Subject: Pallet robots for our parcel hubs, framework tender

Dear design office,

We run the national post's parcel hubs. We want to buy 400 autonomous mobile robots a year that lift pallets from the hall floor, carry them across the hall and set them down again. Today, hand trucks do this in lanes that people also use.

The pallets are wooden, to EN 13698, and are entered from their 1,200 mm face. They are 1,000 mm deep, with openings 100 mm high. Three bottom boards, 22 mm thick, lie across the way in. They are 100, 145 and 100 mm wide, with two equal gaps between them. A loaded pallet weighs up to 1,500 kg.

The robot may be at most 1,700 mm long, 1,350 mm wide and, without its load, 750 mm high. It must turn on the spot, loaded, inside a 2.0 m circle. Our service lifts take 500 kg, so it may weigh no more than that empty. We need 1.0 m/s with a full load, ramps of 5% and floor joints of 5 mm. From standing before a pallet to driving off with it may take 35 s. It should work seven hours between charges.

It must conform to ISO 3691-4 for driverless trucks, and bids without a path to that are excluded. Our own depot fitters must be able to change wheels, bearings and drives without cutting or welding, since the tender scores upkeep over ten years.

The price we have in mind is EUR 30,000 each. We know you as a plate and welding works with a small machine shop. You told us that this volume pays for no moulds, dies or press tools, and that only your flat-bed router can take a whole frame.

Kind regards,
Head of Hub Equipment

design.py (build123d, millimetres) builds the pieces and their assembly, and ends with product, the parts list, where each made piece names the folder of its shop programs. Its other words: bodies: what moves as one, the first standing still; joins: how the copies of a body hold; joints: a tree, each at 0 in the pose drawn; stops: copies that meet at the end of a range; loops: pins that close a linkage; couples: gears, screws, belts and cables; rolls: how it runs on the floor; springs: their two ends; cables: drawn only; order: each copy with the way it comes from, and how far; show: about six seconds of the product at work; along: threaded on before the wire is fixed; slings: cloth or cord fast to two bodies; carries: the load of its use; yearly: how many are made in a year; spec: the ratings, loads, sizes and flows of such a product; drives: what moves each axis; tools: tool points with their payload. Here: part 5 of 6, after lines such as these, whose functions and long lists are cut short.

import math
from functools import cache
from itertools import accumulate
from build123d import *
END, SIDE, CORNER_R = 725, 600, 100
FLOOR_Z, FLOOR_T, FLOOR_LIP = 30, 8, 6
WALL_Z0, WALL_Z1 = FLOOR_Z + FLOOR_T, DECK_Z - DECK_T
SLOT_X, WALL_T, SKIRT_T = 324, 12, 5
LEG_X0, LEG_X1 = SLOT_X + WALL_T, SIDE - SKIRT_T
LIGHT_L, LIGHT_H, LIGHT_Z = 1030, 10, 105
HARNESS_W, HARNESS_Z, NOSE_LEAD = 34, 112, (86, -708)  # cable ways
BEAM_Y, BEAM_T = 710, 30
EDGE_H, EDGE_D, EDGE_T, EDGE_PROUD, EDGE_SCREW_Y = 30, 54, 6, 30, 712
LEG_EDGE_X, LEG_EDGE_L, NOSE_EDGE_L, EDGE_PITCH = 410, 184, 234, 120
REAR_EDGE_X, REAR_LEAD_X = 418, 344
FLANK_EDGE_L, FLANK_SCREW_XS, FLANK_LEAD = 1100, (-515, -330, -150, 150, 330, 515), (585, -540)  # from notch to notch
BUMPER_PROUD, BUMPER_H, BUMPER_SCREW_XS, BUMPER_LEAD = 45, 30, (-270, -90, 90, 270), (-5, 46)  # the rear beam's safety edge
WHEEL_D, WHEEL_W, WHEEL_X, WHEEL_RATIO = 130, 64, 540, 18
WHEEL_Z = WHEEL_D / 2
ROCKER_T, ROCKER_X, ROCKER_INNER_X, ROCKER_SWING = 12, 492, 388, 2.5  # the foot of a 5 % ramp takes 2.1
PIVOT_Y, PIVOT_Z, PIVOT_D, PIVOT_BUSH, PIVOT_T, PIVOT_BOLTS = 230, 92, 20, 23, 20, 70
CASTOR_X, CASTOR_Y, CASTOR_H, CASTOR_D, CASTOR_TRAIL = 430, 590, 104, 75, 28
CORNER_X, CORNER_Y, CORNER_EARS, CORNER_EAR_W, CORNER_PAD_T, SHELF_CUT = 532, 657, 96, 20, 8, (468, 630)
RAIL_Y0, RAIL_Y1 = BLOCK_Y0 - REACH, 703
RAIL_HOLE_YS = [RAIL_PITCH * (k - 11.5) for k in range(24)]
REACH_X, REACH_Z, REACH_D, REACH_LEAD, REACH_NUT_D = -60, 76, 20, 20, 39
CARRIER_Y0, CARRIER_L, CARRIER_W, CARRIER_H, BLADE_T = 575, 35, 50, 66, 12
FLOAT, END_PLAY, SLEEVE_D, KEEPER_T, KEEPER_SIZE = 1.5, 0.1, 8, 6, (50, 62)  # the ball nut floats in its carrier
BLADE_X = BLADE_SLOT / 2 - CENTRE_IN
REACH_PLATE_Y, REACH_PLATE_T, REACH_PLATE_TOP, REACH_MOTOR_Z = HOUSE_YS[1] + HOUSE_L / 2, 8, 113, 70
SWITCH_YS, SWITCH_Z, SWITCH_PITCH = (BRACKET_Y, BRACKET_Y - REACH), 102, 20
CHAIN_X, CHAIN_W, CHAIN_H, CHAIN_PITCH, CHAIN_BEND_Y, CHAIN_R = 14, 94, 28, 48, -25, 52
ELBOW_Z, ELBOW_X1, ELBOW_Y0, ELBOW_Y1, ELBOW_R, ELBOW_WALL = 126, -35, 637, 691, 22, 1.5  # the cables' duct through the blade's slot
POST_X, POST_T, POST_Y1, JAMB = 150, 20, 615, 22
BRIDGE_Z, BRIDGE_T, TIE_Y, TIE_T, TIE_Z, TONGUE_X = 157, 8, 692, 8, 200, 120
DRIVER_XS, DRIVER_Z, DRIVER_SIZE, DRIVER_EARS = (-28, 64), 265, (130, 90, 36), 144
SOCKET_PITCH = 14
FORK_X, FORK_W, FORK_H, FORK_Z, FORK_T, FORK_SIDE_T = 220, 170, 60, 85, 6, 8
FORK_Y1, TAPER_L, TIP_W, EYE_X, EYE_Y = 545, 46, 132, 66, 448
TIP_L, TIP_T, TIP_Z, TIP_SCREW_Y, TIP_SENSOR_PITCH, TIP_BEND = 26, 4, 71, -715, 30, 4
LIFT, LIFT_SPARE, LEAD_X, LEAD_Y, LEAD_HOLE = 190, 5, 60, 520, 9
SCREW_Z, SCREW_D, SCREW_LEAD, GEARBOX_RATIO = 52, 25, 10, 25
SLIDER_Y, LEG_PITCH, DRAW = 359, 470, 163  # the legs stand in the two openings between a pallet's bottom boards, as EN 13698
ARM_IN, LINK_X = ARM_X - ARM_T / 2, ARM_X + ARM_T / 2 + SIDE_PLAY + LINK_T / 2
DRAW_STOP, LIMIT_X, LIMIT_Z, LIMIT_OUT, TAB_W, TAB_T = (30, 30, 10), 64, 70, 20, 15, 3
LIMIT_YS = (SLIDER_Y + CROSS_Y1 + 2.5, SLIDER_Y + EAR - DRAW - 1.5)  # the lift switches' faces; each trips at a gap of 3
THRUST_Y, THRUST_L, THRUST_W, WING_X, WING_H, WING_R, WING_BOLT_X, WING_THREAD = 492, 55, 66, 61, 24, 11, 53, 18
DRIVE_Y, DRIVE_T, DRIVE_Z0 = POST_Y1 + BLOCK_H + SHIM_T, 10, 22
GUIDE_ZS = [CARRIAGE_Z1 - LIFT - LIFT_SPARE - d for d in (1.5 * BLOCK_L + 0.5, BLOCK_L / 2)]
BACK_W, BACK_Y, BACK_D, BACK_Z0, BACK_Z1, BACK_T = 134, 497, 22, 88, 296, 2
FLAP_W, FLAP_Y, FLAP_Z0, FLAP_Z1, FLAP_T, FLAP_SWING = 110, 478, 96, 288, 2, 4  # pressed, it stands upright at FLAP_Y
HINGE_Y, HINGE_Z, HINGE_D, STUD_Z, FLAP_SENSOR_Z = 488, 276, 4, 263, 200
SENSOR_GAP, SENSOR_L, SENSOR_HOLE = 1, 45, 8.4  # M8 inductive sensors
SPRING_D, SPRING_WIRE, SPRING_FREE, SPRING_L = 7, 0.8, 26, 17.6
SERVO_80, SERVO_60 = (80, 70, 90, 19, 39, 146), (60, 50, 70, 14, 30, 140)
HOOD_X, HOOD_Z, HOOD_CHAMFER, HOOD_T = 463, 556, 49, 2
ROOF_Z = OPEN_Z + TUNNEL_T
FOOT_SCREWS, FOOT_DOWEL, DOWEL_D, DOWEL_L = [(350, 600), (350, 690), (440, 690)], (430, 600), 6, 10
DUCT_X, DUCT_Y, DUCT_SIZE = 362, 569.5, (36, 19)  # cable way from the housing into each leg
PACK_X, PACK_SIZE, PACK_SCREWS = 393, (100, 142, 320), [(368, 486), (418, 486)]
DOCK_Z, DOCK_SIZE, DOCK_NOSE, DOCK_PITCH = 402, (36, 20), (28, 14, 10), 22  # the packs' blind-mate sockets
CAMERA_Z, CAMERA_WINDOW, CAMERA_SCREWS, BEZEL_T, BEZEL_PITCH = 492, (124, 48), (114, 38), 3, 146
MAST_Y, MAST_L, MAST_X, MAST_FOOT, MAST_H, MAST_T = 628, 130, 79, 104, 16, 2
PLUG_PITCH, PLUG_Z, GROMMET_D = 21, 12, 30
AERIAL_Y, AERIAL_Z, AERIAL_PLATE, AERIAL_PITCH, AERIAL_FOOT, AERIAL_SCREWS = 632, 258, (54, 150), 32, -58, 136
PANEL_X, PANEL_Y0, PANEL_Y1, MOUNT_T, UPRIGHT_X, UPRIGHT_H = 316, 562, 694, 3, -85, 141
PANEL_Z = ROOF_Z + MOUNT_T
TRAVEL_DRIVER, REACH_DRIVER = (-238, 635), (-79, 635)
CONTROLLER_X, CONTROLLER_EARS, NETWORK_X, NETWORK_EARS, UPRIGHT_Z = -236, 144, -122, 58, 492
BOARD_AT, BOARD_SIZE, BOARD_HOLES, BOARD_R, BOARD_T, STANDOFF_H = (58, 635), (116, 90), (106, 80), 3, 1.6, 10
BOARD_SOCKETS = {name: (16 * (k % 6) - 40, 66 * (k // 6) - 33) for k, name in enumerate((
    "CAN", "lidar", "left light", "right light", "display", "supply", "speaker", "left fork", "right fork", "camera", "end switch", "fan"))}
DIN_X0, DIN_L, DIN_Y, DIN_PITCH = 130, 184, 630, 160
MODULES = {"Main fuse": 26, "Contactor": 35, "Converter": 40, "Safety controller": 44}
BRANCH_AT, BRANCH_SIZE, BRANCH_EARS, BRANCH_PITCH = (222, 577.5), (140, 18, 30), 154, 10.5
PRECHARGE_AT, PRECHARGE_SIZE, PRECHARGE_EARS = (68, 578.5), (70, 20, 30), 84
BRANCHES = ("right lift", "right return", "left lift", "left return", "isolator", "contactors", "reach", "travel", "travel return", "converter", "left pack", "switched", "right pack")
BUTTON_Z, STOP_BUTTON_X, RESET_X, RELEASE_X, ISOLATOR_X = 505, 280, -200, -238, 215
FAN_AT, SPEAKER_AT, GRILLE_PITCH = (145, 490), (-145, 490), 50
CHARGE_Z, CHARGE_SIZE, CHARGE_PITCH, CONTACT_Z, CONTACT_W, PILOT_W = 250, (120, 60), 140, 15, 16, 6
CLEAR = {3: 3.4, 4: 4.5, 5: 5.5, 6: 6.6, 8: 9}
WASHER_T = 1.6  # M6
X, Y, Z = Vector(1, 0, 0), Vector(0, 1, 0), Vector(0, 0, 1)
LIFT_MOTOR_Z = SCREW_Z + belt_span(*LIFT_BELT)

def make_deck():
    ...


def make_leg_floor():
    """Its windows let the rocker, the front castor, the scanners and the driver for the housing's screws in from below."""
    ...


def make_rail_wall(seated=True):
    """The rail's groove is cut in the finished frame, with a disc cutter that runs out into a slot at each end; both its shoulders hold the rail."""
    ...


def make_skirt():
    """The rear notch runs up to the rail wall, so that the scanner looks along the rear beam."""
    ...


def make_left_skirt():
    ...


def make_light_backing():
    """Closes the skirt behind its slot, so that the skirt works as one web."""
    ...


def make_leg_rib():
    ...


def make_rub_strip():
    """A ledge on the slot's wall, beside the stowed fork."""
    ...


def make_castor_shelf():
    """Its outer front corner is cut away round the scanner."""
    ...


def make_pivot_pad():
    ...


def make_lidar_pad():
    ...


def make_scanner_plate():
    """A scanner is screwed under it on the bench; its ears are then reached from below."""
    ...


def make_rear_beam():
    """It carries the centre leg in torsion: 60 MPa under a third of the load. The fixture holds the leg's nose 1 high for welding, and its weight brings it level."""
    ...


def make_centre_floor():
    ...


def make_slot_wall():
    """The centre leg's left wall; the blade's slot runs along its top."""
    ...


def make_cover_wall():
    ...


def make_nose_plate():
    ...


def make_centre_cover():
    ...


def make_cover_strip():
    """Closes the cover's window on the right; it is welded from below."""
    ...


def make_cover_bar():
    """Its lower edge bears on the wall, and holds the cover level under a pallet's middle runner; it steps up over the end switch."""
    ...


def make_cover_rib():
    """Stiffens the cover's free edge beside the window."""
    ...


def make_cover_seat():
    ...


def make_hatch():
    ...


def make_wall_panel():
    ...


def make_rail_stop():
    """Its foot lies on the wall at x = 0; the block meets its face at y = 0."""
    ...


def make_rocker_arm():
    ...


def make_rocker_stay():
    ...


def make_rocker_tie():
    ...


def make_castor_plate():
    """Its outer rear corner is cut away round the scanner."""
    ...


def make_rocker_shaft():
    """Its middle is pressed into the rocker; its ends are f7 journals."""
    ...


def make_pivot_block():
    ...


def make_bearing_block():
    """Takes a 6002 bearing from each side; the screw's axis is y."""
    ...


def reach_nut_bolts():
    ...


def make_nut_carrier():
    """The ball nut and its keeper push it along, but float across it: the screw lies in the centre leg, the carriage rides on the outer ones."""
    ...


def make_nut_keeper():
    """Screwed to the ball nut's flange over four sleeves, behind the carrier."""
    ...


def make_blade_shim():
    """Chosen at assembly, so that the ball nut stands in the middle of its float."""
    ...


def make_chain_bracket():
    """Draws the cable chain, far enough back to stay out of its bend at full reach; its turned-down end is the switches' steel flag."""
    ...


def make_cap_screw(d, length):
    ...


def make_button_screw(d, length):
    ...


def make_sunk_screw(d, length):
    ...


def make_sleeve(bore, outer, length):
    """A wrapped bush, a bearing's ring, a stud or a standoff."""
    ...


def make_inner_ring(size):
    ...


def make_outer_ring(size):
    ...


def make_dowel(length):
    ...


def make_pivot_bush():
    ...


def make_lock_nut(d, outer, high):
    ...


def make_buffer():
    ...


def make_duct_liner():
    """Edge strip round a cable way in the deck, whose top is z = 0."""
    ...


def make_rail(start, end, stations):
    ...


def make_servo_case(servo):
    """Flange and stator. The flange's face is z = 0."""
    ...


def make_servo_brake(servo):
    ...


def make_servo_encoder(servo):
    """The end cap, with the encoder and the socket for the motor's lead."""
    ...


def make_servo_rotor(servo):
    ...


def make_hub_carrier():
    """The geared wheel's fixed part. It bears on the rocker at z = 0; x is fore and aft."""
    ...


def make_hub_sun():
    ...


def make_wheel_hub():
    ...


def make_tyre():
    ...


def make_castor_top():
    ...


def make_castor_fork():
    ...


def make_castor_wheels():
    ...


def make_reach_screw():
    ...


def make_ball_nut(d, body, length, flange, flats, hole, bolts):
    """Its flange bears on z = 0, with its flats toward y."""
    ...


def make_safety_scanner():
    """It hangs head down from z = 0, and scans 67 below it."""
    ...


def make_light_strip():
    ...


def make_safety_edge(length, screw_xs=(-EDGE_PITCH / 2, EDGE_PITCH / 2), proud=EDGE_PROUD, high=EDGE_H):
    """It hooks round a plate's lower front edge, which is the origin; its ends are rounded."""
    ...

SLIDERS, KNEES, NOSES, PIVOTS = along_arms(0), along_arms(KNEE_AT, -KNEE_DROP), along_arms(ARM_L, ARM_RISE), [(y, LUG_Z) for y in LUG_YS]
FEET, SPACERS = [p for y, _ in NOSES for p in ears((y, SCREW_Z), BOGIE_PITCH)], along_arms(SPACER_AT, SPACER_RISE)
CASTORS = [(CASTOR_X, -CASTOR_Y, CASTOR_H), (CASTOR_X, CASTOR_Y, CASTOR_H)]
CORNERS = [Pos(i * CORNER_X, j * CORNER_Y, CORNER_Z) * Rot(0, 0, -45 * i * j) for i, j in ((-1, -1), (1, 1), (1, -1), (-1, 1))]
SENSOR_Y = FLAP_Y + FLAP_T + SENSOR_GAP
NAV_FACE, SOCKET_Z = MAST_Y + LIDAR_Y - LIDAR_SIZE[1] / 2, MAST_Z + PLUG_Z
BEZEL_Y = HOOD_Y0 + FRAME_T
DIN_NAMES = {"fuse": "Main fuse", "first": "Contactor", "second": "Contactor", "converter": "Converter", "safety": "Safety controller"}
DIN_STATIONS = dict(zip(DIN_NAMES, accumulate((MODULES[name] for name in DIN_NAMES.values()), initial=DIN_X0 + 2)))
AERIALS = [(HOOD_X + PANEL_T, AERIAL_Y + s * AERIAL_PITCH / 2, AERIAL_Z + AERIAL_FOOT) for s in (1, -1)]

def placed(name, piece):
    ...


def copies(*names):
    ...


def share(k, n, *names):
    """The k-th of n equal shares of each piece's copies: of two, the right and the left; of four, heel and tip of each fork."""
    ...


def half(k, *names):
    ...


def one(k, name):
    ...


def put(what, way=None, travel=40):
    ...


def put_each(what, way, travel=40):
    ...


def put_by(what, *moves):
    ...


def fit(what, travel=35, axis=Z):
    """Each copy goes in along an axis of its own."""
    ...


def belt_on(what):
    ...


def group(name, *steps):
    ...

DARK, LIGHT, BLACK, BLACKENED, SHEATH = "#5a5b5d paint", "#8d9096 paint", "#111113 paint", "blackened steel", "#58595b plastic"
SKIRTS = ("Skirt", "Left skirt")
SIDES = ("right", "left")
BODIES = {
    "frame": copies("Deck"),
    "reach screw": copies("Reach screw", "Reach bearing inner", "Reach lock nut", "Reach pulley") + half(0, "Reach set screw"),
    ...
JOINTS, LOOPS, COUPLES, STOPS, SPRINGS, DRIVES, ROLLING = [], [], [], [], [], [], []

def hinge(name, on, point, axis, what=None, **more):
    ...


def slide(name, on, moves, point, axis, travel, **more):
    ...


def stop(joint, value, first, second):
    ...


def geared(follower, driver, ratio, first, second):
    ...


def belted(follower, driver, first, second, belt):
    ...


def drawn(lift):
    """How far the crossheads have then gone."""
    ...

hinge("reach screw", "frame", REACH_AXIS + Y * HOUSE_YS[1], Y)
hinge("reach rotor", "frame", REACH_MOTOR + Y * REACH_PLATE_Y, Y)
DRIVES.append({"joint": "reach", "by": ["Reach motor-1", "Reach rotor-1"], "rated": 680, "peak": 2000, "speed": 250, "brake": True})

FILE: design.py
for k, (side, s) in enumerate(zip(SIDES, (1, -1))):
    # Travel: 3.2 N m (7.4 at the driver's 60 A) through 18:1 gives 54 N m at the wheel; 970 degrees a second are 1.1 m/s.
    rocker, wheel, rotor = f"{side} rocker", f"{side} wheel", f"{side} travel rotor"
    hinge(rocker, "frame", (s * ROCKER_X, PIVOT_Y, PIVOT_Z), X, half(k, "Rocker arm", "Rocker stay", "Rocker tie", "Castor plate", "Rocker shaft", "Travel motor",
          "Travel brake", "Travel encoder", "Travel motor screw", "Hub carrier", "Hub screw") + share(2 * k + 1, 4, "Castor top", "Castor screw"),
          range=[-ROCKER_SWING, ROCKER_SWING], holds_by="load")  # the floor sets it
    hinge(wheel, rocker, (s * WHEEL_X, 0, WHEEL_Z), X, half(k, "Wheel hub", "Tyre"))
    hinge(rotor, rocker, (s * ROCKER_X, 0, WHEEL_Z), X, half(k, "Travel rotor", "Hub sun"))
    geared(rotor, wheel, -WHEEL_RATIO, one(k, "Hub sun"), one(k, "Wheel hub"))
    DRIVES.append({"joint": wheel, "by": half(k, "Travel motor", "Travel rotor"), "rated": 54, "peak": 125, "speed": 970, "brake": True})
    ROLLING.append([wheel, one(k, "Tyre")])
    for j, (end, on) in enumerate((("front", "frame"), ("rear", rocker))):
        ROLLING.append([f"{side} {end} castor wheels", copies("Castor wheels")[2 * k + j]])
        x, y, z = CASTORS[j]
        hinge(f"{side} {end} castor", on, (s * x, y, z), Z, share(2 * k + j, 4, "Castor fork"))
        hinge(f"{side} {end} castor wheels", f"{side} {end} castor", (s * x, y + CASTOR_TRAIL, CASTOR_D / 2), X, share(2 * k + j, 4, "Castor wheels"))

    # Lift: the fork floats on its guide, and its two legs push it up from the floor, so that neither guide nor body takes the pallet's weight.
    # The legs lie wholly inside the fork; their rollers land after 5 mm of draw, before the fork rises.
    # Each leg stands on a bogie with two rollers of 400 kg. 750 kg put 250 on each at the heel; on a pallet 1000 deep, 312.
    # 2.39 N m through the belts, 25:1 and a 10 lead push the crossheads with 30.5 kN at 20 mm/s, and the driver allows 36 at every height.
    # 750 kg ask 24 kN where the fork meets the pallet at 15 mm, and 4.5 kN at the top; the thrust bearing stands 134. The stroke takes 8 s.
    # The pull bearing takes the drive's force the other way, when the legs fold against their stop or a board; the lock nut sets both bearings free of play.
    # The crosshead runs head-on at a switch at each end. They trip at 0.5 of draw, with the legs folded, and at 161.5; its stops come before the guide's end.
    fork, lift, draw, x = f"{side} fork", f"{side} lift", f"{side} draw", s * FORK_X
    BODIES[fork] = half(k, "Fork top", "Fork side", "Bulkhead", "Link lug", "Fork rib", "Draw stop", "Ledge", "Ledge screw", "Switch tab", "Lift switch", "Lift switch nut", "Tail plate",
                        "Drive plate", "Heel cheek", "Lift block", "Lift shim", "Lift block screw", "Pivot pin", "Pivot clip", "Thrust block", "Thrust block screw",
                        "Journal bush", "Thrust bearing seat", "Pull bearing seat", "Gearbox case", "Gearbox screw", "Lift motor", "Lift brake", "Lift encoder", "Lift motor screw",
                        "Lift motor nut", "Lift belt", "Belt guard", "Belt guard screw", "Heel back", "Heel tray", "Heel nut", "Heel screw", "Flap pin", "Flap spacer",
                        "Flap clip", "Flap sensor", "Flap sensor nut", "Tip plate", "Tip screw", "Tip sensor", "Tip lens", "Tip sensor screw", "Fork grommet")
    BODIES[draw] = half(k, "Crosshead", "Draw rod", "Rod screw", "Lift nut", "Lift nut screw", "Slider pin", "Slider clip")
    slide(lift, "carriage", fork, (s * POST_X, POST_Y1, GUIDE_ZS[0]), Z, LIFT + LIFT_SPARE, holds_by="load")
    slide(draw, fork, draw, (x, *SLIDERS[0]), -Y, DRAW, after={lift: LIFT + LIFT_SPARE})
    for j, end in enumerate(("heel", "tip")):
        arms, bogie, n = f"{side} {end} arms", f"{side} {end} bogie", 2 * k + j
        hinge(arms, draw, (x, *SLIDERS[j]), X, share(n, 4, "Scissor arm", "Arm bush", "Nose bush", "Arm spacer", "Spacer screw", "Knee pin", "Knee clip"))
        hinge(bogie, arms, (x, *NOSES[j]), X, share(n, 4, "Bogie plate", "Bogie pin", "Roller axle"),
              holds_by="load", after={lift: LIFT, draw: drawn(LIFT / 2)})  # it hangs level by its weight, until the floor sets it
        for i, which in enumerate(("front", "rear")):
            hinge(f"{side} {end} roller, {which}", bogie, (x, *FEET[2 * j + i]), X, share(2 * n + i, 8, "Roller"))
        for i, hand in enumerate(SIDES):
            link, u = f"{side} {end} link, {hand}", x + (1 - 2 * i) * LINK_X
            hinge(link, fork, (u, *PIVOTS[j]), X, share(2 * n + i, 8, "Scissor link", "Link bush"))
            LOOPS.append({"between": [link, arms], "at": [u, *KNEES[j]], "axis": list(X)})
    hinge(f"{side} lift screw", fork, (x, THRUST_Y, SCREW_Z), Y, half(k, "Lift screw", "Thrust collar", "Thrust bearing rollers", "Pull bearing needles", "Lift lock nut", "Gearbox output"))
    hinge(f"{side} gearbox input", fork, (x, DRIVE_Y, SCREW_Z), Y, half(k, "Gearbox input", "Lift pulley", "Pulley set screw"))
    hinge(f"{side} lift rotor", fork, (x, DRIVE_Y, LIFT_MOTOR_Z), Y, half(k, "Lift rotor", "Lift pinion", "Pinion set screw"))
    geared(f"{side} lift screw", draw, 360 / SCREW_LEAD, one(k, "Lift screw"), one(k, "Lift nut"))
    geared(f"{side} gearbox input", f"{side} lift screw", GEARBOX_RATIO, one(k, "Gearbox input"), one(k, "Gearbox output"))
    for belt in half(k, "Lift belt"):
        belted(f"{side} lift rotor", f"{side} gearbox input", one(k, "Lift pinion"), one(k, "Lift pulley"), belt)
    stop(lift, 0, half(k, "Bulkhead")[1 - k], one(k, "Carriage post"))
    stop(lift, LIFT + LIFT_SPARE, half(k, "Lift block")[1], "Top beam-1")
    stop(draw, 0, one(k, "Scissor arm"), one(k, "Fork top"))
    stop(draw, DRAW, one(k, "Crosshead"), one(k, "Draw stop"))
    DRIVES.append({"joint": draw, "by": half(k, "Lift motor", "Lift rotor"), "rated": 30500, "peak": 36000, "speed": 20, "brake": True})
    # The flap's foot leans out 12.6, and its spring holds it there with twice its weight and inertia. A pallet, or a load flush with it or over its edge,
    # pushes it upright: the sensor's gap closes from 6.3 to 1, and it trips 1.5 degrees before that.
    flap = f"{side} flap"
    hinge(flap, fork, (x, HINGE_Y, HINGE_Z), X, half(k, "Flap", "Flap stud"), range=[0, FLAP_SWING])
    SPRINGS.append({"copy": one(k, "Flap spring"), "from": [fork, [x, BACK_Y, STUD_Z]], "to": [flap, [x, BACK_Y - SPRING_L, STUD_Z]]})
    for angle in (0, FLAP_SWING):
        stop(flap, angle, one(k, "Flap"), one(k, "Heel tray"))


def rocker_steps(k):
    out, name = X * (1 - 2 * k), f"{SIDES[k]} rocker"
    blocks = [group(f"{copy} bushed", put([copy]), *fit([bush])) for copy, bush in zip(half(k, "Pivot block"), half(k, "Pivot bush"))]
    return [group(name, put(half(k, "Castor plate")), put(half(k, "Rocker arm"), Z), put(half(k, "Rocker stay"), Z), put(half(k, "Rocker tie"), Z, 100),
                  put(half(k, "Rocker shaft"), out, 200), *blocks, *[put([f"@{b['group']}"], way) for b, way in zip(blocks, (-out, out))],
                  put(half(k, "Hub carrier", "Hub sun", "Wheel hub", "Tyre"), out), *fit(half(k, "Hub screw")),
                  put(half(k, "Travel motor", "Travel brake", "Travel encoder", "Travel rotor"), -out, 60), *fit(half(k, "Travel motor screw")),
                  put(share(2 * k + 1, 4, "Castor top", "Castor fork", "Castor wheels"), -Z), *fit(share(2 * k + 1, 4, "Castor screw"))),
            put([f"@{name}"], -Z, 160), *fit(half(k, "Pivot screw"), 110),
            put(share(2 * k, 4, "Castor top", "Castor fork", "Castor wheels"), -Z, 120), *fit(share(2 * k, 4, "Castor screw"), 100)]


def leg_steps(k):
    """A leg is welded upside down on its deck; the floor closes it last, from outside."""
    out, name = X * (1 - 2 * k), f"{SIDES[k]} leg"
    pads = [f"Lidar pad-{n + 1}" for n, place in enumerate(CORNERS) if (place.position.X < 0) == k]
    return [group(name, put(half(k, "Deck")), put(half(k, "Pivot pad") + pads, -Z), put(half(k, "Rail wall"), -Z, 130), put(half(k, "Leg rib"), -Z, 130),
                  put(half(k, "Castor shelf"), -Z, 100), group(f"{name} skirt", put(copies(SKIRTS[k])), put(half(k, "Light backing"), -out)), put([f"@{name} skirt"], out, 300),
                  put(half(k, "Rub strip"), -out), put(half(k, "Leg floor"), -Z)), put([f"@{name}"], out)]


def scanner_steps(n):
    name = f"scanner {n + 1}"
    return [group(name, put(share(n, 4, "Safety scanner")), put(share(n, 4, "Scanner plate"), Z), *fit(share(n, 4, "Scanner plate screw"))), put([f"@{name}"], -Z, 120)]


def leg_group(k, j):
    """The bogie is pressed together; a pair of arms shuts it in, and is pinned to its crosshead and its links, all on the bench."""
    n = 2 * k + j
    arms = [group(f"{arm} bushed", put([arm]), *fit(share(2 * n + i, 8, "Arm bush", "Nose bush"), 20)) for i, arm in enumerate(share(n, 4, "Scissor arm"))]
    links = [group(f"{link} bushed", put([link]), *fit(share(2 * n + i, 8, "Link bush"), 20)) for i, link in enumerate(share(n, 4, "Scissor link"))]
    first, second = share(n, 4, "Bogie plate")
    bogie = group(f"bogie {n + 1}", put([first]), put(share(n, 4, "Bogie pin", "Roller axle"), -X), put(share(n, 4, "Roller"), -X, 90), put([second], -X))
    return group(f"fork leg {n + 1}", put(share(n, 4, "Arm spacer")), *arms, put([f"@{arms[0]['group']}"], X), bogie, put([f"@{bogie['group']}"], -X),
                 put([f"@{arms[1]['group']}"], -X), *fit(share(n, 4, "Spacer screw")), put(share(n, 4, "Crosshead"), Y, 60),
                 *fit(share(n, 4, "Slider pin"), 50, -Z), *fit(share(n, 4, "Slider clip"), 30, -X), *links, *[put([f"@{link['group']}"], way) for link, way in zip(links, (X, -X))],
                 put(share(n, 4, "Knee pin"), -X, 120), *fit(share(n, 4, "Knee clip"), 30, -X))


def screw_group(k):
    """The ball screw is built up in its block and screwed to the heel leg, all on the bench."""
    block = group(f"{SIDES[k]} thrust block", put(half(k, "Thrust block")), put(half(k, "Journal bush"), Y), put(half(k, "Thrust bearing seat", "Thrust bearing rollers"), -Y, 50),
                  put(half(k, "Pull bearing seat", "Pull bearing needles"), Y))
    leg = leg_group(k, 0)
    return group(f"{SIDES[k]} screw", put(half(k, "Lift screw", "Lift nut")), leg, put([f"@{leg['group']}"], -Y, 200), *fit(half(k, "Lift nut screw")),
                 put(half(k, "Thrust collar"), Y, 100), block, put([f"@{block['group']}"], Y, 100), put(half(k, "Lift lock nut"), Y, 60),
                 put(half(k, "Gearbox case", "Gearbox input", "Gearbox output"), Y, 50), *fit(half(k, "Gearbox screw"), 130))


def fork_steps(k):
    """The legs go in from below; the ledges go in ahead of the crossheads, and slide back into their grooves."""
    side = SIDES[k]
    return group(
        f"{side} fork", put(half(k, "Fork top")), put(half(k, "Fork side"), -Z), put(half(k, "Bulkhead", "Fork rib", "Draw stop", "Switch tab"), -Z, 70), put(half(k, "Link lug"), -Z, 70),
        put(half(k, "Tail plate"), Y), put(half(k, "Drive plate"), Y), put(half(k, "Heel cheek"), Z),
        put(half(k, "Fork grommet"), Z, 20), *fit(half(k, "Lift switch"), 50, -Z), *fit(half(k, "Lift switch nut")),
        leg_group(k, 1), put([f"@fork leg {2 * k + 2}"], -Z, 80), screw_group(k), put([f"@{side} screw"], -Z, 80), *fit(half(k, "Thrust block screw")),
        put(half(k, "Pivot pin"), -X, 150), *fit(half(k, "Pivot clip"), 60, -X), put(half(k, "Draw rod"), -Z, 60), *fit(half(k, "Rod screw"), 45),
        put_by(half(k, "Ledge"), -Y * 35, -Z * 40), *fit(half(k, "Ledge screw")),
        put(half(k, "Lift motor", "Lift brake", "Lift encoder", "Lift rotor"), -Y, 180), *fit(half(k, "Lift motor screw", "Lift motor nut")),
        put(half(k, "Lift pulley", "Lift pinion"), Y), *fit(half(k, "Pulley set screw", "Pinion set screw")), belt_on(half(k, "Lift belt")),
        put(half(k, "Belt guard"), Y, 50), *fit(half(k, "Belt guard screw")),
        group(f"{side} heel", put(half(k, "Heel back")), *fit(half(k, "Heel nut"), 20), put(half(k, "Heel tray"), -Y), put(half(k, "Flap sensor"), -Y, 50),
              *fit(half(k, "Flap sensor nut")), put(half(k, "Flap spring"), -Y), group(f"{side} flap", put(half(k, "Flap")), *fit(half(k, "Flap stud"), 20, -Z)),
              put([f"@{side} flap"], -Y), put(half(k, "Flap spacer"), -Y), put(half(k, "Flap pin"), X, 140), *fit(half(k, "Flap clip"), 20, -X)),
        put([f"@{side} heel"], -Y, 60), *fit(half(k, "Heel screw")),
        group(f"{side} tip", put(half(k, "Tip plate")), put(half(k, "Tip sensor", "Tip lens"), -Z), *fit(half(k, "Tip sensor screw"))),
        put([f"@{side} tip"], -Y), *fit(half(k, "Tip screw")))


REACH_RINGS_OF = [share(k, 3, "Reach bearing outer", "Reach bearing inner") for k in range(3)]
ORDER = [
    put(["Rear beam-1"]), put(copies("Centre floor"), -Y), put(copies("Slot wall", "Cover wall"), Z, 130), put(copies("Nose plate"), -Y), put(copies("Cover seat"), Z),
    *leg_steps(0), *leg_steps(1), put(copies("Duct liner", "Housing dowel"), Z),
    *[step for n in range(4) for step in scanner_steps(n)], *fit(copies("Scanner screw"), 120), *rocker_steps(0), *rocker_steps(1),
    put(half(0, "Light strip"), X), put(half(1, "Light strip"), -X),
    *fit(copies("Reach rail")), *fit(copies("Rail screw")), *fit(copies("Buffer")),
    group("reach drive", put(copies("Reach screw", "Reach nut")), put(copies("Nut carrier"), Y, 140), put(copies("Nut sleeve"), Y, 50),
          put(copies("Nut keeper"), Y, 90), *fit(copies("Reach nut screw"), 60),
          put(copies("Chain bracket"), Z), *fit(copies("Bracket screw")),
          group("front bearing", put(["Bearing block-1"]), put(REACH_RINGS_OF[0], Y)), put(["@front bearing"], -Y),
          group("rear bearing", put(["Bearing block-2"]), put(REACH_RINGS_OF[1], -Y), put(REACH_RINGS_OF[2], Y)), put(["@rear bearing"], Y, 80), put(copies("Reach lock nut"), Y),
          put(copies("Reach plate"), Y, 50), *fit(copies("Reach plate screw")), put(copies("Reach motor", "Reach brake", "Reach encoder", "Reach rotor"), -Y),
          *fit(copies("Reach motor screw", "Reach motor nut")), put(copies("Reach pulley", "Reach pinion"), Y), *fit(copies("Reach set screw")), belt_on(copies("Reach belt")),
          put(copies("Reach guard"), Z, 80), *fit(copies("Reach guard screw")), put(copies("Cable elbow"), Z, 60), *fit(copies("Elbow screw"))),
    put(["@reach drive"], Z, 140), *fit(copies("Bearing block screw")), put(copies("Reach switch"), Z, 60), *fit(copies("Switch screw")),
    {"put": copies("Cable chain"), "in_place": "wound"},  # laid in link by link
    *fit(copies("Chain foot screw", "Chain head screw")),
    group("centre cover", put(copies("Centre cover")), put(copies("Cover strip"), X, 60), put(copies("Cover bar", "Cover rib"), -Z)), put(["@centre cover"], Z, 50),
    *fit(copies("Cover screw")), put(copies("Hatch", "Wall panel"), X), *fit(copies("Hatch screw", "Wall panel screw")), put(copies("Blade shim"), Z),
    group("carriage", put(copies("Bridge")), put(copies("Carriage post"), -Y), put(copies("Box frame"), -Y), put(copies("Box wall"), Z, 220), put(copies("Rear tie"), Y),
          *[put(half(k, *names), X * (1 - 2 * k)) for names in (["Carriage cheek"], ["Carriage jamb", "Block pad"], ["Reach shim"]) for k in (0, 1)],
          *fit(copies("Reach block"), 40, -Z), *fit(copies("Reach block screw")), put(copies("Lift driver"), Z, 200), *fit(copies("Lift driver screw")),
          put(copies("Lift rail"), Z, 360), *fit(copies("Lift rail screw")), *put_each(copies("Lift block"), Z, 360), put(copies("Lift shim"), Y, 20),
          *[step for k, side in enumerate(SIDES) for step in (fork_steps(k), put([f"@{side} fork"], Z, 380), *fit(half(k, "Lift block screw")))],
          put(copies("Fork gib"), Z, 340), *fit(copies("Gib washer")), *fit(copies("Gib screw", "Gib pin"))),
    put(["@carriage"], -Y, 1500), *fit(copies("Blade washer"), 220), *fit(copies("Blade screw"), 220), put(copies("Rail stop"), -Y), *fit(copies("Stop screw"), 14),
    put(copies("Top beam"), Z), *fit(copies("Top beam screw")), put(half(0, "Side cover"), X), put(half(1, "Side cover"), -X), *fit(copies("Side cover screw")),
    group("box cover", put(copies("Box cover")), put(copies("Box boss"), -Y)), put(["@box cover"], -Y), *fit(copies("Box screw")),
    group("housing", put(copies("Tunnel roof")), put(copies("Tunnel wall"), -Z), put(copies("Battery tray"), -Z), put(copies("Front frame"), -Y), put(copies("Rear frame"), Y),
          group("hood", put(copies("Hood")), *fit(copies("Hood nut"), 20)), put(["@hood"], Z, 420), put(copies("Battery socket"), Y, 180), *fit(copies("Socket screw")),
          group("camera", put(copies("Camera bezel")), put(copies("Camera", "Camera glass"), Y), *fit(copies("Camera screw"))), put(["@camera"], Y, 180), *fit(copies("Bezel screw")),
          group("aerials", put(copies("Aerial plate")), put(copies("Aerial"), X), put(copies("Aerial nut"), -X)), put(["@aerials"], X), *fit(copies("Aerial plate screw")),
          group("electrics", put(copies("Electrical panel")), put(copies("Standoff"), -Z), *fit(copies("Panel nut"), 20), put(copies("IO board"), Z), *fit(copies("Board screw")),
                put(copies("Travel driver", "Reach driver", "Fuse block", "Precharge module", "DIN rail"), Z), *fit(copies("Module screw", "DIN rail screw")), put(copies(*MODULES), Z),
                put(copies("Navigation controller", "Network switch"), Y), *fit(copies("Upright screw"))),
          put_by(["@electrics"], Z * 3.5, Y * 180), *fit(copies("Panel screw"))),
    put(["@housing"], Z, 260), *fit(copies("Tray screw"), 130), put(copies("Front panel"), Z, 420), *fit(copies("Front screw")),
    group("rear panel", put(copies("Rear panel")), *fit(copies("Fitting nut"), 20), *fit(copies("Stop button", "Reset button", "Release key", "Isolator knob", "Display")),
          put(copies("Charging plate", "Charging contact", "Pilot contact"), Y), put(copies("Button nut", "Isolator", "Fan", "Speaker"), -Y, 60), *fit(copies("Fitting screw", "Grille screw"))),
    put(["@rear panel"], Y, 60), *fit(copies("Rear screw")), put(copies("Battery"), Y, 160), *fit(copies("Battery screw")), put(copies("Grommet"), Z),
    group("lidar", put(copies("Lidar base")), put(copies("Lidar foot", "Lidar body", "Lidar window", "Lidar cap", "Lidar socket"), Z), *fit(copies("Lidar screw")),
          group("lidar guard", put(copies("Lidar guard")), *fit(copies("Guard nut"), 15)), put(["@lidar guard"], Z, 110), *fit(copies("Guard screw")),
          *fit(copies("Elbow plug", "Socket cap", "Straight plug"))),
    put(["@lidar"], Z), *fit(copies("Lidar base screw")), *fit(copies("Leg safety edge", "Nose safety edge", "Rear safety edge", "Flank safety edge"), 40, -Y), *fit(copies("Edge screw")),
]


def lead(d, *stations, finish="black rubber"):
    """A cable through its corners, which are rounded to three diameters or more. A body's name, or another radius, holds for the corners after it."""
    body, bend, corners = "frame", 3 * d + 0.5, []
    for station in stations:
        if isinstance(station, str):
            body = station
        elif isinstance(station, (int, float)):
            bend = station
        else:
            corners.append((body, Vector(station), bend))
    runs = [b[1] - a[1] for a, b in zip(corners, corners[1:])]
    through = [(*corners[0][:2], runs[0])]
    for (body, p, bend), a, b in zip(corners[1:], runs, runs[1:]):
        back = bend * math.tan(math.radians(a.get_angle(b)) / 2)
        through += [(body, p - a.normalized() * back, a), (body, p + b.normalized() * back, b)]
    through.append((*corners[-1][:2], runs[-1]))
    return {"d": d, "finish": finish, "through": [[body, [round(v, 2) for v in p], [round(v, 3) for v in way.normalized()]] for body, p, way in through]}


def riser(point, z):
    """From a socket that looks up, to the height of a lane under the hood."""
    return [point, (point[0], point[1], z)]


def terminal(module, x, y, z):
    """x and y count from the module's middle."""
    return riser((DIN_STATIONS[module] + MODULES[DIN_NAMES[module]] / 2 + x, DIN_Y + y, PANEL_Z + 44), z)


def safety(k, row, z):
    return terminal("safety", 6.5 * k, row, z)


def branch(name, z):
    return riser((BRANCH_AT[0] + BRANCH_PITCH * (BRANCHES.index(name) - len(BRANCHES) // 2), BRANCH_AT[1], PANEL_Z + BRANCH_SIZE[2] - 6), z)


def board_socket(name, z):
    x, y = BOARD_SOCKETS[name]
    return riser((BOARD_AT[0] + x, BOARD_AT[1] + y, ROOF_Z + STANDOFF_H + BOARD_T + 1), z)


def travel_socket(k, z):
    return riser((TRAVEL_DRIVER[0] + SOCKET_PITCH * k, TRAVEL_DRIVER[1] + 38, PANEL_Z + 52), z)


def reach_socket(k, z):
    return riser((REACH_DRIVER[0] + SOCKET_PITCH * k, REACH_DRIVER[1] + 38, PANEL_Z + 32), z)


def precharge_socket(k, z):
    return riser((PRECHARGE_AT[0] + SOCKET_PITCH * k, PRECHARGE_AT[1] + 3, PANEL_Z + PRECHARGE_SIZE[2] - 4), z)


def port(x, k, y, z=None, row=-1):
    """From a socket of the controller or the Ethernet switch, back to y and up to a lane."""
    u, v = x + SOCKET_PITCH * k, UPRIGHT_Z + 28 * row
    return [(u, PANEL_Y0 + MOUNT_T + 46, v), (u, y, v), *([(u, y, z)] if z else [])]


def dock(x, z, y=11):
    return riser((x, BEZEL_Y + y, DOCK_Z + DOCK_SIZE[1] / 2), z)


def fitting(x, z, deep, y):
    """From y into the back of a fitting of the rear panel."""
    return [(x, y, z), (x, END - deep, z)]


def into_leg(s, x, y, lane, z):
    """From a lane, down in front of the battery and through the deck."""
    return [(s * (DUCT_X + x), DUCT_Y + y, lane), (s * (DUCT_X + x), DUCT_Y + y, z)]


def into_centre(k, lane, x, z):
    """From a lane, or without one from the board's rear row; down behind the carriage into the centre leg, and across to x."""
    u = 2 + 7.2 * k
    return [*([(u, 635, lane), (u, 680, 430), (u, 704, 400)] if lane else [(u, 698, 445), (u, 702, 400), (u, 704, 360)]), (u, 704, 150), (x, 704, z)]


CHAIN_LEADS = (5, 5, 7, 7, 6, 6, 6, 6)  # as they lie side by side in the chain and the elbow, and stacked beside the reach screw

def through_chain(k, lane, top):
    """Along the centre leg's floor, round the cable chain, and up through the elbow behind the blade."""
    before, middle = sum(CHAIN_LEADS[:k]) + CHAIN_LEADS[k] / 2, CHAIN_R - CHAIN_H / 2 - 1.5
    x, y, z = CHAIN_X - 31 + 9.5 * k, ELBOW_Y0 + ELBOW_WALL + 0.3 + before + 0.35 * k, WALL_Z0 + sum(CHAIN_LEADS) - before
    low, bend = ELBOW_Z - 2 * middle, CHAIN_BEND_Y - middle
    return [*into_centre(7 - k, lane, 93, z), (93, 300 - 15 * (7 - k), z), (x, 110, low), middle - 0.1, (x, bend, low), (x, bend, ELBOW_Z),
            "carriage", ELBOW_R, (x, y, ELBOW_Z), (BLADE_X, y, ELBOW_Z), 3 * CHAIN_LEADS[k] + 0.5, (BLADE_X, y, top)]


def lift_socket(k, n, y):
    """From y into the n-th socket of a lift driver."""
    x, z = DRIVER_XS[1 - k] + 38 * (2 * k - 1), DRIVER_Z + SOCKET_PITCH * n
    return [(x, y, z), (x, TIE_Y - 32, z)]


def to_lift_driver(k, n):
    y = 616 + 12 * k
    return [(BLADE_X, y, DRIVER_Z + SOCKET_PITCH * n), *lift_socket(k, n, y)]


# A fork's leads as they lie side by side behind its drive plate: diameter and y; then the point from which they fall, once they have crossed that plate
FORK_LEADS = {"sensors": (5, 660, (13.4, 625, 186)), "switches": (4, 664.8, (18.2, 628, 186)), "U": (5, 669.6, (23, 631, 186)), "V": (5, 674.8, (28.2, 635, 186)),
              "W": (5, 680, (33.4, 639, 186)), "encoder": (6, 685.7, (39.1, 643, 186))}
BESIDE_MOTOR, STACK_Z, STACK_RUN, STACK_FALL = FORK_X + 46, 172, 34, 21.5


def stacked(name):
    """The height of a fork's lead where they all lie over one another."""
    sizes = [d for d, *_ in FORK_LEADS.values()][:list(FORK_LEADS).index(name) + 1]
    return STACK_Z - sum((a + b) / 2 + 0.2 for a, b in zip(sizes, sizes[1:]))


def into_fork(k, name):
    """A loop that hangs behind the drive plate takes up the lift. The leads are tied to the belt guard, cross the plate 8 inside the gib,
    and are tied to the tail plate, 11 from the carriage's cheek."""
    s, (d, y, (x, brow, z)) = 1 - 2 * k, FORK_LEADS[name]
    return [23, (s * 125, y, 48), f"{SIDES[k]} fork", (s * 173, y, 48), 18, (s * 173, y, z), (s * (FORK_X + x), y, z), 3 * d + 0.5,
            (s * (FORK_X + x), brow, z), (s * BESIDE_MOTOR, brow - STACK_RUN, stacked(name))]


def from_lift_driver(k, n, name):
    s, y, high = 1 - 2 * k, FORK_LEADS[name][1], DRIVER_Z + SOCKET_PITCH * n
    return ["carriage", *lift_socket(k, n, 621)[::-1], (s * 116, 621, high), (s * 116, y, high), (s * 125, y, 172), *into_fork(k, name)]


# Supply rails and circuits
#   48 V, 40 Ah: two packs, each through its blind-mate socket on 10 mm2 -> main fuse 63 A -> isolator -> fuse block -> two contactors in series -> fuse block.
#     The trunk and its return are 16 mm2 each. The charging plate goes to the packs' own fused charge ports.
#     The precharge module lies across the second contactor. The safety controller closes the first contactor, then the module's relay, which fills
#     the drivers' capacitors, and after 1 s the second contactor; it then opens the relay, and reads it back.
#     Each pack has a signal lead to the navigation controller: CAN, for its shunt's count of charge, its temperature and its faults, and the enable of its charge port.
#     The plate's pilot contact, which closes last and opens first, tells the controller that the robot has docked; only then does it enable the ports.
#     travel: twin driver, 2 x 26 A (60 peak), on the trunk; reach: 11 A (33 peak), fuse 16 A, 2 x 2.5 mm2;
#     lift: two drivers on the carriage, 20 A each (24 at their limit), each with a 25 A fuse and two 4 mm2 singles through the cable chain.
#     Phases are 4 mm2 for travel, 1.5 for reach and 2.5 (singles) for lift; a second cable to each motor holds its brake and its multi-turn absolute encoder.
#   24 V, 10 A: isolator -> fuse 10 A -> converter, ahead of the contactors. Its four fused outputs: safety controller with scanners and coils, 2 A;
#     navigation controller and Ethernet switch, 1.2 A; IO board, 2.4 A; the drivers' logic, encoders and brakes, 3.5 A, looped from driver to driver with CAN and safe stop.
#     IO board: light strips, fan, speaker, the feeds of display, lidar and camera, end switch, fork tip and flap sensors; CAN to the navigation controller.
#     Ethernet switch: navigation lidar, camera and safety controller. Navigation controller: display, CAN to the drivers, packs, pilot contact and the two aerials.
#     Each lift driver reads its fork's two limit switches, whose leads meet in a T-plug.
#   Stop circuit, two channels: stop buttons, four safety scanners and the safety edges -> safety controller -> each driver's safe stop 1.
#     The drives first ramp down (travel at 1.8 m/s2, in 280 mm from 1 m/s); then their torque goes off and the brakes close, so that these only hold.
#     After a scanner's stop the robot goes on by itself; buttons and edges also open both contactors after the ramp, and need the reset button.
#     The safety controller switches the scanners' fields by the wheels' safe speed and by the reach's home switch. For a pick, at the navigation
#     controller's request and at 0.11 m/s at most, it mutes the pallet's width.
#     From rest the robot creeps 0.45 m at a safe 0.1 m/s, on its edges, through what lies between two scanners: behind it, a wedge that ends 84 beyond the rear beam's edge.
#     It then stops in 13 mm. That edge gives 25, and stands 30 beyond the stop buttons; the others give 16.
#   The release key has three positions, and reaches the drivers' release inputs with the safe stop lines. Run. Push, where the key stays: the contactors and
#     the phases of the travel and reach motors are open and their brakes released, so that some 190 N push the robot; above 1 m/s the brakes close again.
#     Lower, while the key is held: the lift brakes open on shorted motors, and a load sinks slowly.
# The leads plug in at the modules; their plugs and the cable ties aren't drawn
CABLES = [
    # 48 V
    lead(7, *dock(PACK_X - 12, 546), (330, 604, 546), *terminal("fuse", 5, -33, 546)[::-1]),
    lead(7, *dock(PACK_X - 3, 538), (340, 600, 538), *branch("right pack", 538)[::-1]),
    lead(7, *dock(12 - PACK_X, 546), (-330, 604, 546), *terminal("fuse", -5, -33, 546)[::-1]),
    lead(7, *dock(3 - PACK_X, 538), (-340, 590, 538), (200, 586, 538), *branch("left pack", 538)[::-1]),
    *[lead(9, (x, 719, CHARGE_Z + 20), (x, 712, 330), (x, 704, 392), (x, 690, 425), (x, y, 490), (x, y, 547), (s * 380, y, 547), *dock(s * (PACK_X + 9), 547)[::-1])
      for s, x, y in ((1, -12, 668), (-1, -24, 668))],
    lead(8, *terminal("fuse", 0, 33, 495), (150, 612, 495), *fitting(ISOLATOR_X - 10, 495, 47, 612)),
    lead(8, *branch("isolator", 515), *fitting(ISOLATOR_X - 10, 515, 47, 640)),
    lead(8, *branch("contactors", 480), *terminal("first", -8, 33, 480)[::-1]),
    lead(8, *terminal("first", 8, -33, 497), *terminal("second", -8, 33, 497)[::-1]),
    lead(8, *terminal("second", 8, -33, 478), *branch("switched", 478)[::-1]),
    *[lead(5, *precharge_socket(k, z), (x, y, z), *terminal(contactor, -8, -37, z)[::-1]) for k, contactor, x, y, z in ((2, "first", 118, 582, 457), (1, "second", 160, 586, 463))],
    lead(7, *branch("converter", 494), *terminal("converter", -12, 33, 494)[::-1]),
    lead(8, *branch("travel", 524), (100, 622, 524), (-60, 650, 510), *travel_socket(3, 486)[::-1]),
    lead(8, *branch("travel return", 532), (100, 614, 532), (-60, 658, 500), *travel_socket(4, 478)[::-1]),
    lead(8, *branch("reach", 506), (100, 640, 506), *reach_socket(4, 480)[::-1]),
    # 24 V and signals
    lead(4, *dock(PACK_X + 3, 522, 19), (340, 677, 522), (100, 661, 524), *port(CONTROLLER_X, 4, 648, row=1)[::-1]),
    lead(4, *dock(-PACK_X - 3, 501, 19), (-330, 649, 501), *port(CONTROLLER_X, -1, 649, 501)[::-1]),
    lead(4, (-34, 719, CHARGE_Z + 20), (-34, 712, 330), (-34, 704, 392), (-34, 687, 550), *port(CONTROLLER_X, -1, 632, row=1)[::-1]),
    lead(4, *terminal("converter", 14, -33, 476), *safety(-2.5, 29, 476)[::-1]),
    lead(5, *terminal("converter", -14, -33, 472), *board_socket("supply", 472)[::-1]),
    *[lead(4, *terminal("converter", u, 33, z), (150, 646, z), *port(x, k, 646, z)[::-1]) for u, x, k, z in ((4, CONTROLLER_X, 4, 538), (9, NETWORK_X, 1, 533))],
    lead(6, *terminal("converter", -3, 33, 528), (150, 654, 528), (-100, 654, 528), *travel_socket(2, 528)[::-1]),
    *[lead(4, *safety(k, -29, z), *terminal(coil, 8, 33, z)[::-1]) for k, coil, z in ((-2.5, "first", 486), (-1.5, "second", 481))],
    lead(4, *safety(2.5, -37, 546), (266, 573, 546), *precharge_socket(0, 546)[::-1]),
    lead(4, *safety(-0.5, -29, BUTTON_Z), *fitting(STOP_BUTTON_X, BUTTON_Z, 47, 640)),
    *[lead(4, *safety(k, 29, z), (250, y, z), *fitting(x, z, 47, y)) for k, x, y, z in ((-1.5, -STOP_BUTTON_X, 640, 512), (-0.5, RELEASE_X, 645, 507), (0.5, RESET_X, 650, 502))],
    lead(6, *safety(-2.5, 37, 490), (150, 662, 490), (-100, 662, 490), *travel_socket(1, 490)[::-1]),
    lead(5, *safety(-2.5, -37, 520), (150, 608, 542), (-60, 612, 542), (-90, 650, 542), *port(NETWORK_X, 1, 650, row=1)[::-1]),
    lead(7, *travel_socket(0, 473), *reach_socket(-4, 473)[::-1]),
    lead(5, *port(CONTROLLER_X, 3, 640), (-150, 640, 464), *reach_socket(-3, 464)[::-1]),
    lead(4, *port(CONTROLLER_X, 1, 626, 492), (-20, 626, 492), *board_socket("CAN", 492)[::-1]),
    lead(5, *port(CONTROLLER_X, 2, 632), *port(NETWORK_X, -1, 632)[::-1]),
    lead(5, *port(NETWORK_X, 0, 632, 510), (-30, 632, 510), (-30, BEZEL_Y + BEZEL_T + 34, 510)),
    lead(4, *board_socket("camera", 478), (45, 625, 478), (45, BEZEL_Y + BEZEL_T + 34, 478)),
    lead(4, *board_socket("display", 460), *fitting(70, 460, 22, 660)),
    lead(6, *port(CONTROLLER_X, 0, 652, 517), *fitting(-50, 517, 22, 652)),
    lead(3, *board_socket("fan", 464), (120, 680, 464), (120, END - 27, 464)),
    lead(3, *board_socket("speaker", 466), *fitting(SPEAKER_AT[0] + 24, 466, 30, 680)),
    *[lead(3, *port(CONTROLLER_X, k, 630, 550), (-150, 690, 550), (400, 690, 550), (448, y, 495), (448, y, AERIAL_Z + AERIAL_FOOT), (HOOD_X - 5, y, AERIAL_Z + AERIAL_FOOT))
      for (_, y, _), k in zip(AERIALS, (-2, -3))],
    lead(5, *port(NETWORK_X, 0, 632, row=1), (5, MAST_Y + 3, 520), (5, MAST_Y + 3, 564), (5, 575, 564), (76, 540, 564), (76, 492, 568), (PLUG_PITCH, 492, SOCKET_Z),
         (PLUG_PITCH, NAV_FACE - 47, SOCKET_Z)),
    lead(5, *board_socket("lidar", 500), (-5, MAST_Y + 3, 525), (-5, MAST_Y + 3, 564), (-8, 545, 564), (-60, 505, 570), (-90, 552, SOCKET_Z), (-PLUG_PITCH - 26, 552, SOCKET_Z)),
    # centre leg
    lead(8, *reach_socket(1, 484), *into_centre(8, 484, 80, 75), (80, REACH_PLATE_Y - 114, 75)),
    lead(6, *reach_socket(2, 476), *into_centre(9, 476, 79, 65), (79, REACH_PLATE_Y - 114, 65)),
    lead(4, *safety(-1.5, -37, 484), *into_centre(10, 484, 79, 50), (79, 480, 50), (NOSE_LEAD[0], 400, 44), (NOSE_LEAD[0], 300, 90), (NOSE_LEAD[0], 100, 56), (*NOSE_LEAD, 56),
         (*NOSE_LEAD, FLOOR_Z)),
    lead(4, *safety(0.5, -37, 546), (136, 587, 546), *into_centre(-1, 499, BUMPER_LEAD[0], 120), (BUMPER_LEAD[0], 702, BUMPER_LEAD[1]),
         (BUMPER_LEAD[0], BEAM_Y + BEAM_T, BUMPER_LEAD[1])),
    lead(4, *board_socket("end switch", 462), *into_centre(11, None, 93, 90), (93, -540, 90), (93, -580, SWITCH_Z), (93, SWITCH_YS[1] + 16, SWITCH_Z)),
    lead(4, *safety(-0.5, -37, 489), *into_centre(12, 489, 93, SWITCH_Z), (93, SWITCH_YS[0] + 16, SWITCH_Z)),
]
for k, (side, s) in enumerate(zip(SIDES, (1, -1))):
    u, fork, (plug_x, plug_y) = s * BESIDE_MOTOR, f"{side} fork", (s * (CORNER_X - 42), CORNER_Y + 15)
    across = (lambda y, z: [(-150, y, z), (320, y, z)]) if k == 0 else (lambda y, z: [(-320, y, z)])
    over = (lambda y, z: [(340, y, z)]) if k == 0 else (lambda y, z: [(220, y, z), (-330, y, z)])
    limit, past, (lower, upper) = s * (FORK_X + LIMIT_X), s * (FORK_X + 74), (LIMIT_YS[0] + SENSOR_L, LIMIT_YS[1] - SENSOR_L)
    inner, outer, flap = s * (FORK_X - LEAD_X), s * (FORK_X + LEAD_X), (s * FORK_X, SENSOR_Y + SENSOR_L, FLAP_SENSOR_Z)
    CABLES += [
        # outer leg: motor, encoder, scanners, light and edges
        lead(12, *travel_socket(-2 - 2 * k, 536), *(across(625, 536) if k == 0 else []), *into_leg(s, -10.3, 0, 536, 100), (s * 346, 170, 100),
             f"{side} rocker", (s * 350, 110, WHEEL_Z), (s * 350, 56, WHEEL_Z)),
        lead(6, *travel_socket(-1 - 2 * k, 524), *across(636, 524), *into_leg(s, -1.5, -4.8, 524, 108), (s * 356, 170, 100),
             f"{side} rocker", (s * 361, 110, WHEEL_Z), (s * 361, 56, WHEEL_Z)),
        lead(6, *safety(2.5 - k, 37, 518), *over(661, 518), *into_leg(s, 5, -4.8, 518, 122), (s * 352, 400, 122), (s * 352, -560, 122), (s * 420, -plug_y, 122), (plug_x, -plug_y, 122)),
        lead(6, *safety(0.5 - k, 37, 511), *over(661, 511), *into_leg(s, -1.5, 4.8, 511, 122), (s * 362, plug_y, 122), (plug_x, plug_y, 122)),
        lead(4, *board_socket(f"{side} light", 498), (s * 160, 626, 498), (s * 330, 626, 498), *into_leg(s, 10.5, -5.5, 498, 120), (s * 343, 400, 120), (s * 343, -530, 120),
             (s * 540, -530, 120), (s * 570, -510, LIGHT_Z), (s * LEG_X1, -510, LIGHT_Z)),
        lead(4, *safety(2.5 - k, -29, 503), *over(620, 503), *into_leg(s, 10.5, 0, 503, 128), (s * 342, 400, 127), (s * 342, -EDGE_SCREW_Y, 127),
             (s * LEG_EDGE_X, -EDGE_SCREW_Y, 127), (s * LEG_EDGE_X, -EDGE_SCREW_Y, FLOOR_Z)),
        lead(4, *safety(2.5 - k, 29, 494), *over(656, 494), *into_leg(s, 5, 5, 494, 129), (s * 360, 660, 129), (s * REAR_LEAD_X, EDGE_SCREW_Y, 129),
             (s * REAR_LEAD_X, EDGE_SCREW_Y, FLOOR_Z)),
        # the flank's edge, in series with the front one of its leg
        lead(4, (s * (LEG_EDGE_X + 4.5), -EDGE_SCREW_Y, FLOOR_Z), (s * (LEG_EDGE_X + 4.5), -EDGE_SCREW_Y, 133), (s * (LEG_EDGE_X + 4.5), FLANK_LEAD[1], 133),
             (s * FLANK_LEAD[0], FLANK_LEAD[1], 133), (s * FLANK_LEAD[0], FLANK_LEAD[1], FLOOR_Z)),
        # through the chain: the lift driver's feed, return and 24 V loop; the fork's sensors
        lead(6, *branch(f"{side} lift", 476 + 14 * k), *through_chain(4 + 2 * k, 476 + 14 * k, 255), *to_lift_driver(k, 3), finish=SHEATH),
        lead(6, *branch(f"{side} return", 483 + 14 * k), *through_chain(5 + 2 * k, 483 + 14 * k, 255), *to_lift_driver(k, 4), finish=SHEATH),
        lead(7, *reach_socket(-1 - k, 492 + 8 * k), *through_chain(2 + k, 492 + 8 * k, 250), *to_lift_driver(k, 2), finish=SHEATH),
        lead(5, *board_socket(f"{side} fork", 453), *through_chain(1 - k, None, 183 + 13 * k), (s * 125, 660, 183 + 13 * k),
             *into_fork(k, "sensors"), (u, 546, 165), (u, 546, FLAP_SENSOR_Z), (s * FORK_X, 546, FLAP_SENSOR_Z), flap),
        # fork: phases, encoder, limit switches and tip sensor
        *[lead(FORK_LEADS[name][0], *from_lift_driver(k, n, name), (u, FORK_Y1, stacked(name) - STACK_FALL), (u, DRIVE_Y - 120, stacked(name) - STACK_FALL))
          for n, name in enumerate(("U", "V", "W", "encoder"), -3)],
        lead(4, *from_lift_driver(k, -4, "switches"), (u, 556, 155), (outer, LEAD_Y, 155), (outer, LEAD_Y, LIMIT_Z - 4), (limit, 490, LIMIT_Z - 4), (limit, 465, LIMIT_Z), (limit, lower, LIMIT_Z)),
        lead(3, fork, (limit, lower - 3, LIMIT_Z), (past, lower - 3, 75.5), (past, upper - 35, 75.5), (past - s * 20, upper - 35, 74), (past - s * 20, upper - 22, 72),
             (limit, upper - 6, LIMIT_Z), (limit, upper, LIMIT_Z)),
        lead(4, fork, flap, (s * FORK_X, 543, FLAP_SENSOR_Z), (inner, 543, FLAP_SENSOR_Z), (inner, LEAD_Y, 150), (inner, LEAD_Y, LIMIT_Z - 4), (s * (FORK_X - 74), 470, LIMIT_Z - 3),
             (s * (FORK_X - 74), 410, 75.5), (s * (FORK_X - 74), -670, 75.5), (s * (FORK_X - 74), -708, TIP_Z - 6), (s * (FORK_X - 23), -708, TIP_Z - 6)),
    ]

if __name__ == "__main__":
    assembly = Compound(children=[
        *placed("Leg floor", make_leg_floor()),  # Leg floor
        *placed("Deck", make_deck()),  # Deck
        *placed("Rail wall", make_rail_wall()),  # Rail wall
        *placed("Skirt", make_skirt()),  # Skirt
        *placed("Left skirt", make_left_skirt()),  # Left skirt
        *placed("Light backing", make_light_backing()),  # Light backing
        *placed("Leg rib", make_leg_rib()),  # Leg rib
        *placed("Rub strip", make_rub_strip()),  # Rub strip
        *placed("Castor shelf", make_castor_shelf()),  # Castor shelf
        *placed("Pivot pad", make_pivot_pad()),  # Pivot pad
        *placed("Lidar pad", make_lidar_pad()),  # Lidar pad
        *placed("Rear beam", make_rear_beam()),  # Rear beam
        *placed("Centre floor", make_centre_floor()),  # Centre floor
        *placed("Slot wall", make_slot_wall()),  # Slot wall
        *placed("Cover wall", make_cover_wall()),  # Cover wall
        *placed("Nose plate", make_nose_plate()),  # Nose plate
        *placed("Centre cover", make_centre_cover()),  # Centre cover
        *placed("Cover strip", make_cover_strip()),  # Cover strip
        *placed("Cover bar", make_cover_bar()),  # Cover bar
        *placed("Cover rib", make_cover_rib()),  # Cover rib
        *placed("Cover seat", make_cover_seat()),  # Cover seat
        *placed("Duct liner", make_duct_liner()),  # Duct liner
        *placed("Housing dowel", make_dowel(DOWEL_L)),  # Housing dowel
        *placed("Cover screw", make_sunk_screw(5, 20)),  # Cover screw
        *placed("Hatch", make_hatch()),  # Hatch
        *placed("Hatch screw", make_button_screw(4, 10)),  # Hatch screw
        *placed("Wall panel", make_wall_panel()),  # Wall panel
        *placed("Wall panel screw", make_button_screw(4, 10)),  # Wall panel screw
        *placed("Light strip", make_light_strip()),  # Light strip
        *placed("Leg safety edge", make_safety_edge(LEG_EDGE_L)),  # Leg safety edge
        *placed("Nose safety edge", make_safety_edge(NOSE_EDGE_L)),  # Nose safety edge
        *placed("Rear safety edge", make_safety_edge(2 * SLOT_X, BUMPER_SCREW_XS, BUMPER_PROUD, BUMPER_H)),  # Rear safety edge
        *placed("Flank safety edge", make_safety_edge(FLANK_EDGE_L, FLANK_SCREW_XS)),  # Flank safety edge
        *placed("Edge screw", make_sunk_screw(5, 12)),  # Edge screw
        *placed("Safety scanner", make_safety_scanner()),  # Safety scanner
        *placed("Scanner plate", make_scanner_plate()),  # Scanner plate
        *placed("Scanner plate screw", make_sunk_screw(5, 12)),  # Scanner plate screw
        *placed("Scanner screw", make_cap_screw(5, 12)),  # Scanner screw
        *placed("Rocker arm", make_rocker_arm()),  # Rocker arm
        *placed("Rocker stay", make_rocker_stay()),  # Rocker stay
        *placed("Rocker tie", make_rocker_tie()),  # Rocker tie
        *placed("Castor plate", make_castor_plate()),  # Castor plate
        *placed("Rocker shaft", make_rocker_shaft()),  # Rocker shaft
        *placed("Pivot block", make_pivot_block()),  # Pivot block
        *placed("Pivot bush", make_pivot_bush()),  # Pivot bush
        *placed("Pivot screw", make_cap_screw(8, 25)),  # Pivot screw
        *placed("Travel motor", make_servo_case(SERVO_80)),  # Travel motor
        *placed("Travel brake", make_servo_brake(SERVO_80)),  # Travel brake
        *placed("Travel encoder", make_servo_encoder(SERVO_80)),  # Travel encoder
        *placed("Travel rotor", make_servo_rotor(SERVO_80)),  # Travel rotor
        *placed("Travel motor screw", make_cap_screw(6, 20)),  # Travel motor screw
        *placed("Hub carrier", make_hub_carrier()),  # Hub carrier
        *placed("Hub sun", make_hub_sun()),  # Hub sun
        *placed("Wheel hub", make_wheel_hub()),  # Wheel hub
        *placed("Tyre", make_tyre()),  # Tyre
        *placed("Hub screw", make_cap_screw(8, 20)),  # Hub screw
        *placed("Castor top", make_castor_top()),  # Castor top
        *placed("Castor fork", make_castor_fork()),  # Castor fork
        *placed("Castor wheels", make_castor_wheels()),  # Castor wheels
        *placed("Castor screw", make_cap_screw(8, 16)),  # Castor screw
        *placed("Reach rail", make_rail(RAIL_Y0, RAIL_Y1, RAIL_HOLE_YS)),  # Reach rail
        *placed("Rail screw", make_cap_screw(5, 16)),  # Rail screw
        *placed("Rail stop", make_rail_stop()),  # Rail stop
        *placed("Stop screw", make_cap_screw(5, 12)),  # Stop screw
        *placed("Buffer", make_buffer()),  # Buffer
        *placed("Bearing block", make_bearing_block()),  # Bearing block
        *placed("Bearing block screw", make_sunk_screw(6, 20)),  # Bearing block screw
        *placed("Reach bearing outer", make_outer_ring("6002")),  # Reach bearing outer
        *placed("Reach bearing inner", make_inner_ring("6002")),  # Reach bearing inner
        *placed("Reach screw", make_reach_screw()),  # Reach screw
        *placed("Reach lock nut", make_lock_nut(15, 25, 8)),  # Reach lock nut
        *placed("Reach nut", make_ball_nut(REACH_D, REACH_NUT_D, 47, 10, 46, CLEAR[5], [(z, x) for x, z in reach_nut_bolts()])),  # Reach nut
        *placed("Reach nut screw", make_cap_screw(5, 50)),  # Reach nut screw
        *placed("Nut carrier", make_nut_carrier()),  # Nut carrier
        *placed("Nut sleeve", make_sleeve(5.3, SLEEVE_D, CARRIER_L)),  # Nut sleeve
        *placed("Nut keeper", make_nut_keeper()),  # Nut keeper
        *placed("Blade shim", make_blade_shim()),  # Blade shim
        *placed("Blade washer", make_sleeve(6.4, 12, WASHER_T)),  # Blade washer
        *placed("Blade screw", make_cap_screw(6, 20)),  # Blade screw
        *placed("Chain bracket", make_chain_bracket()),  # Chain bracket
        *placed("Bracket screw", make_cap_screw(5, 12)),  # Bracket screw
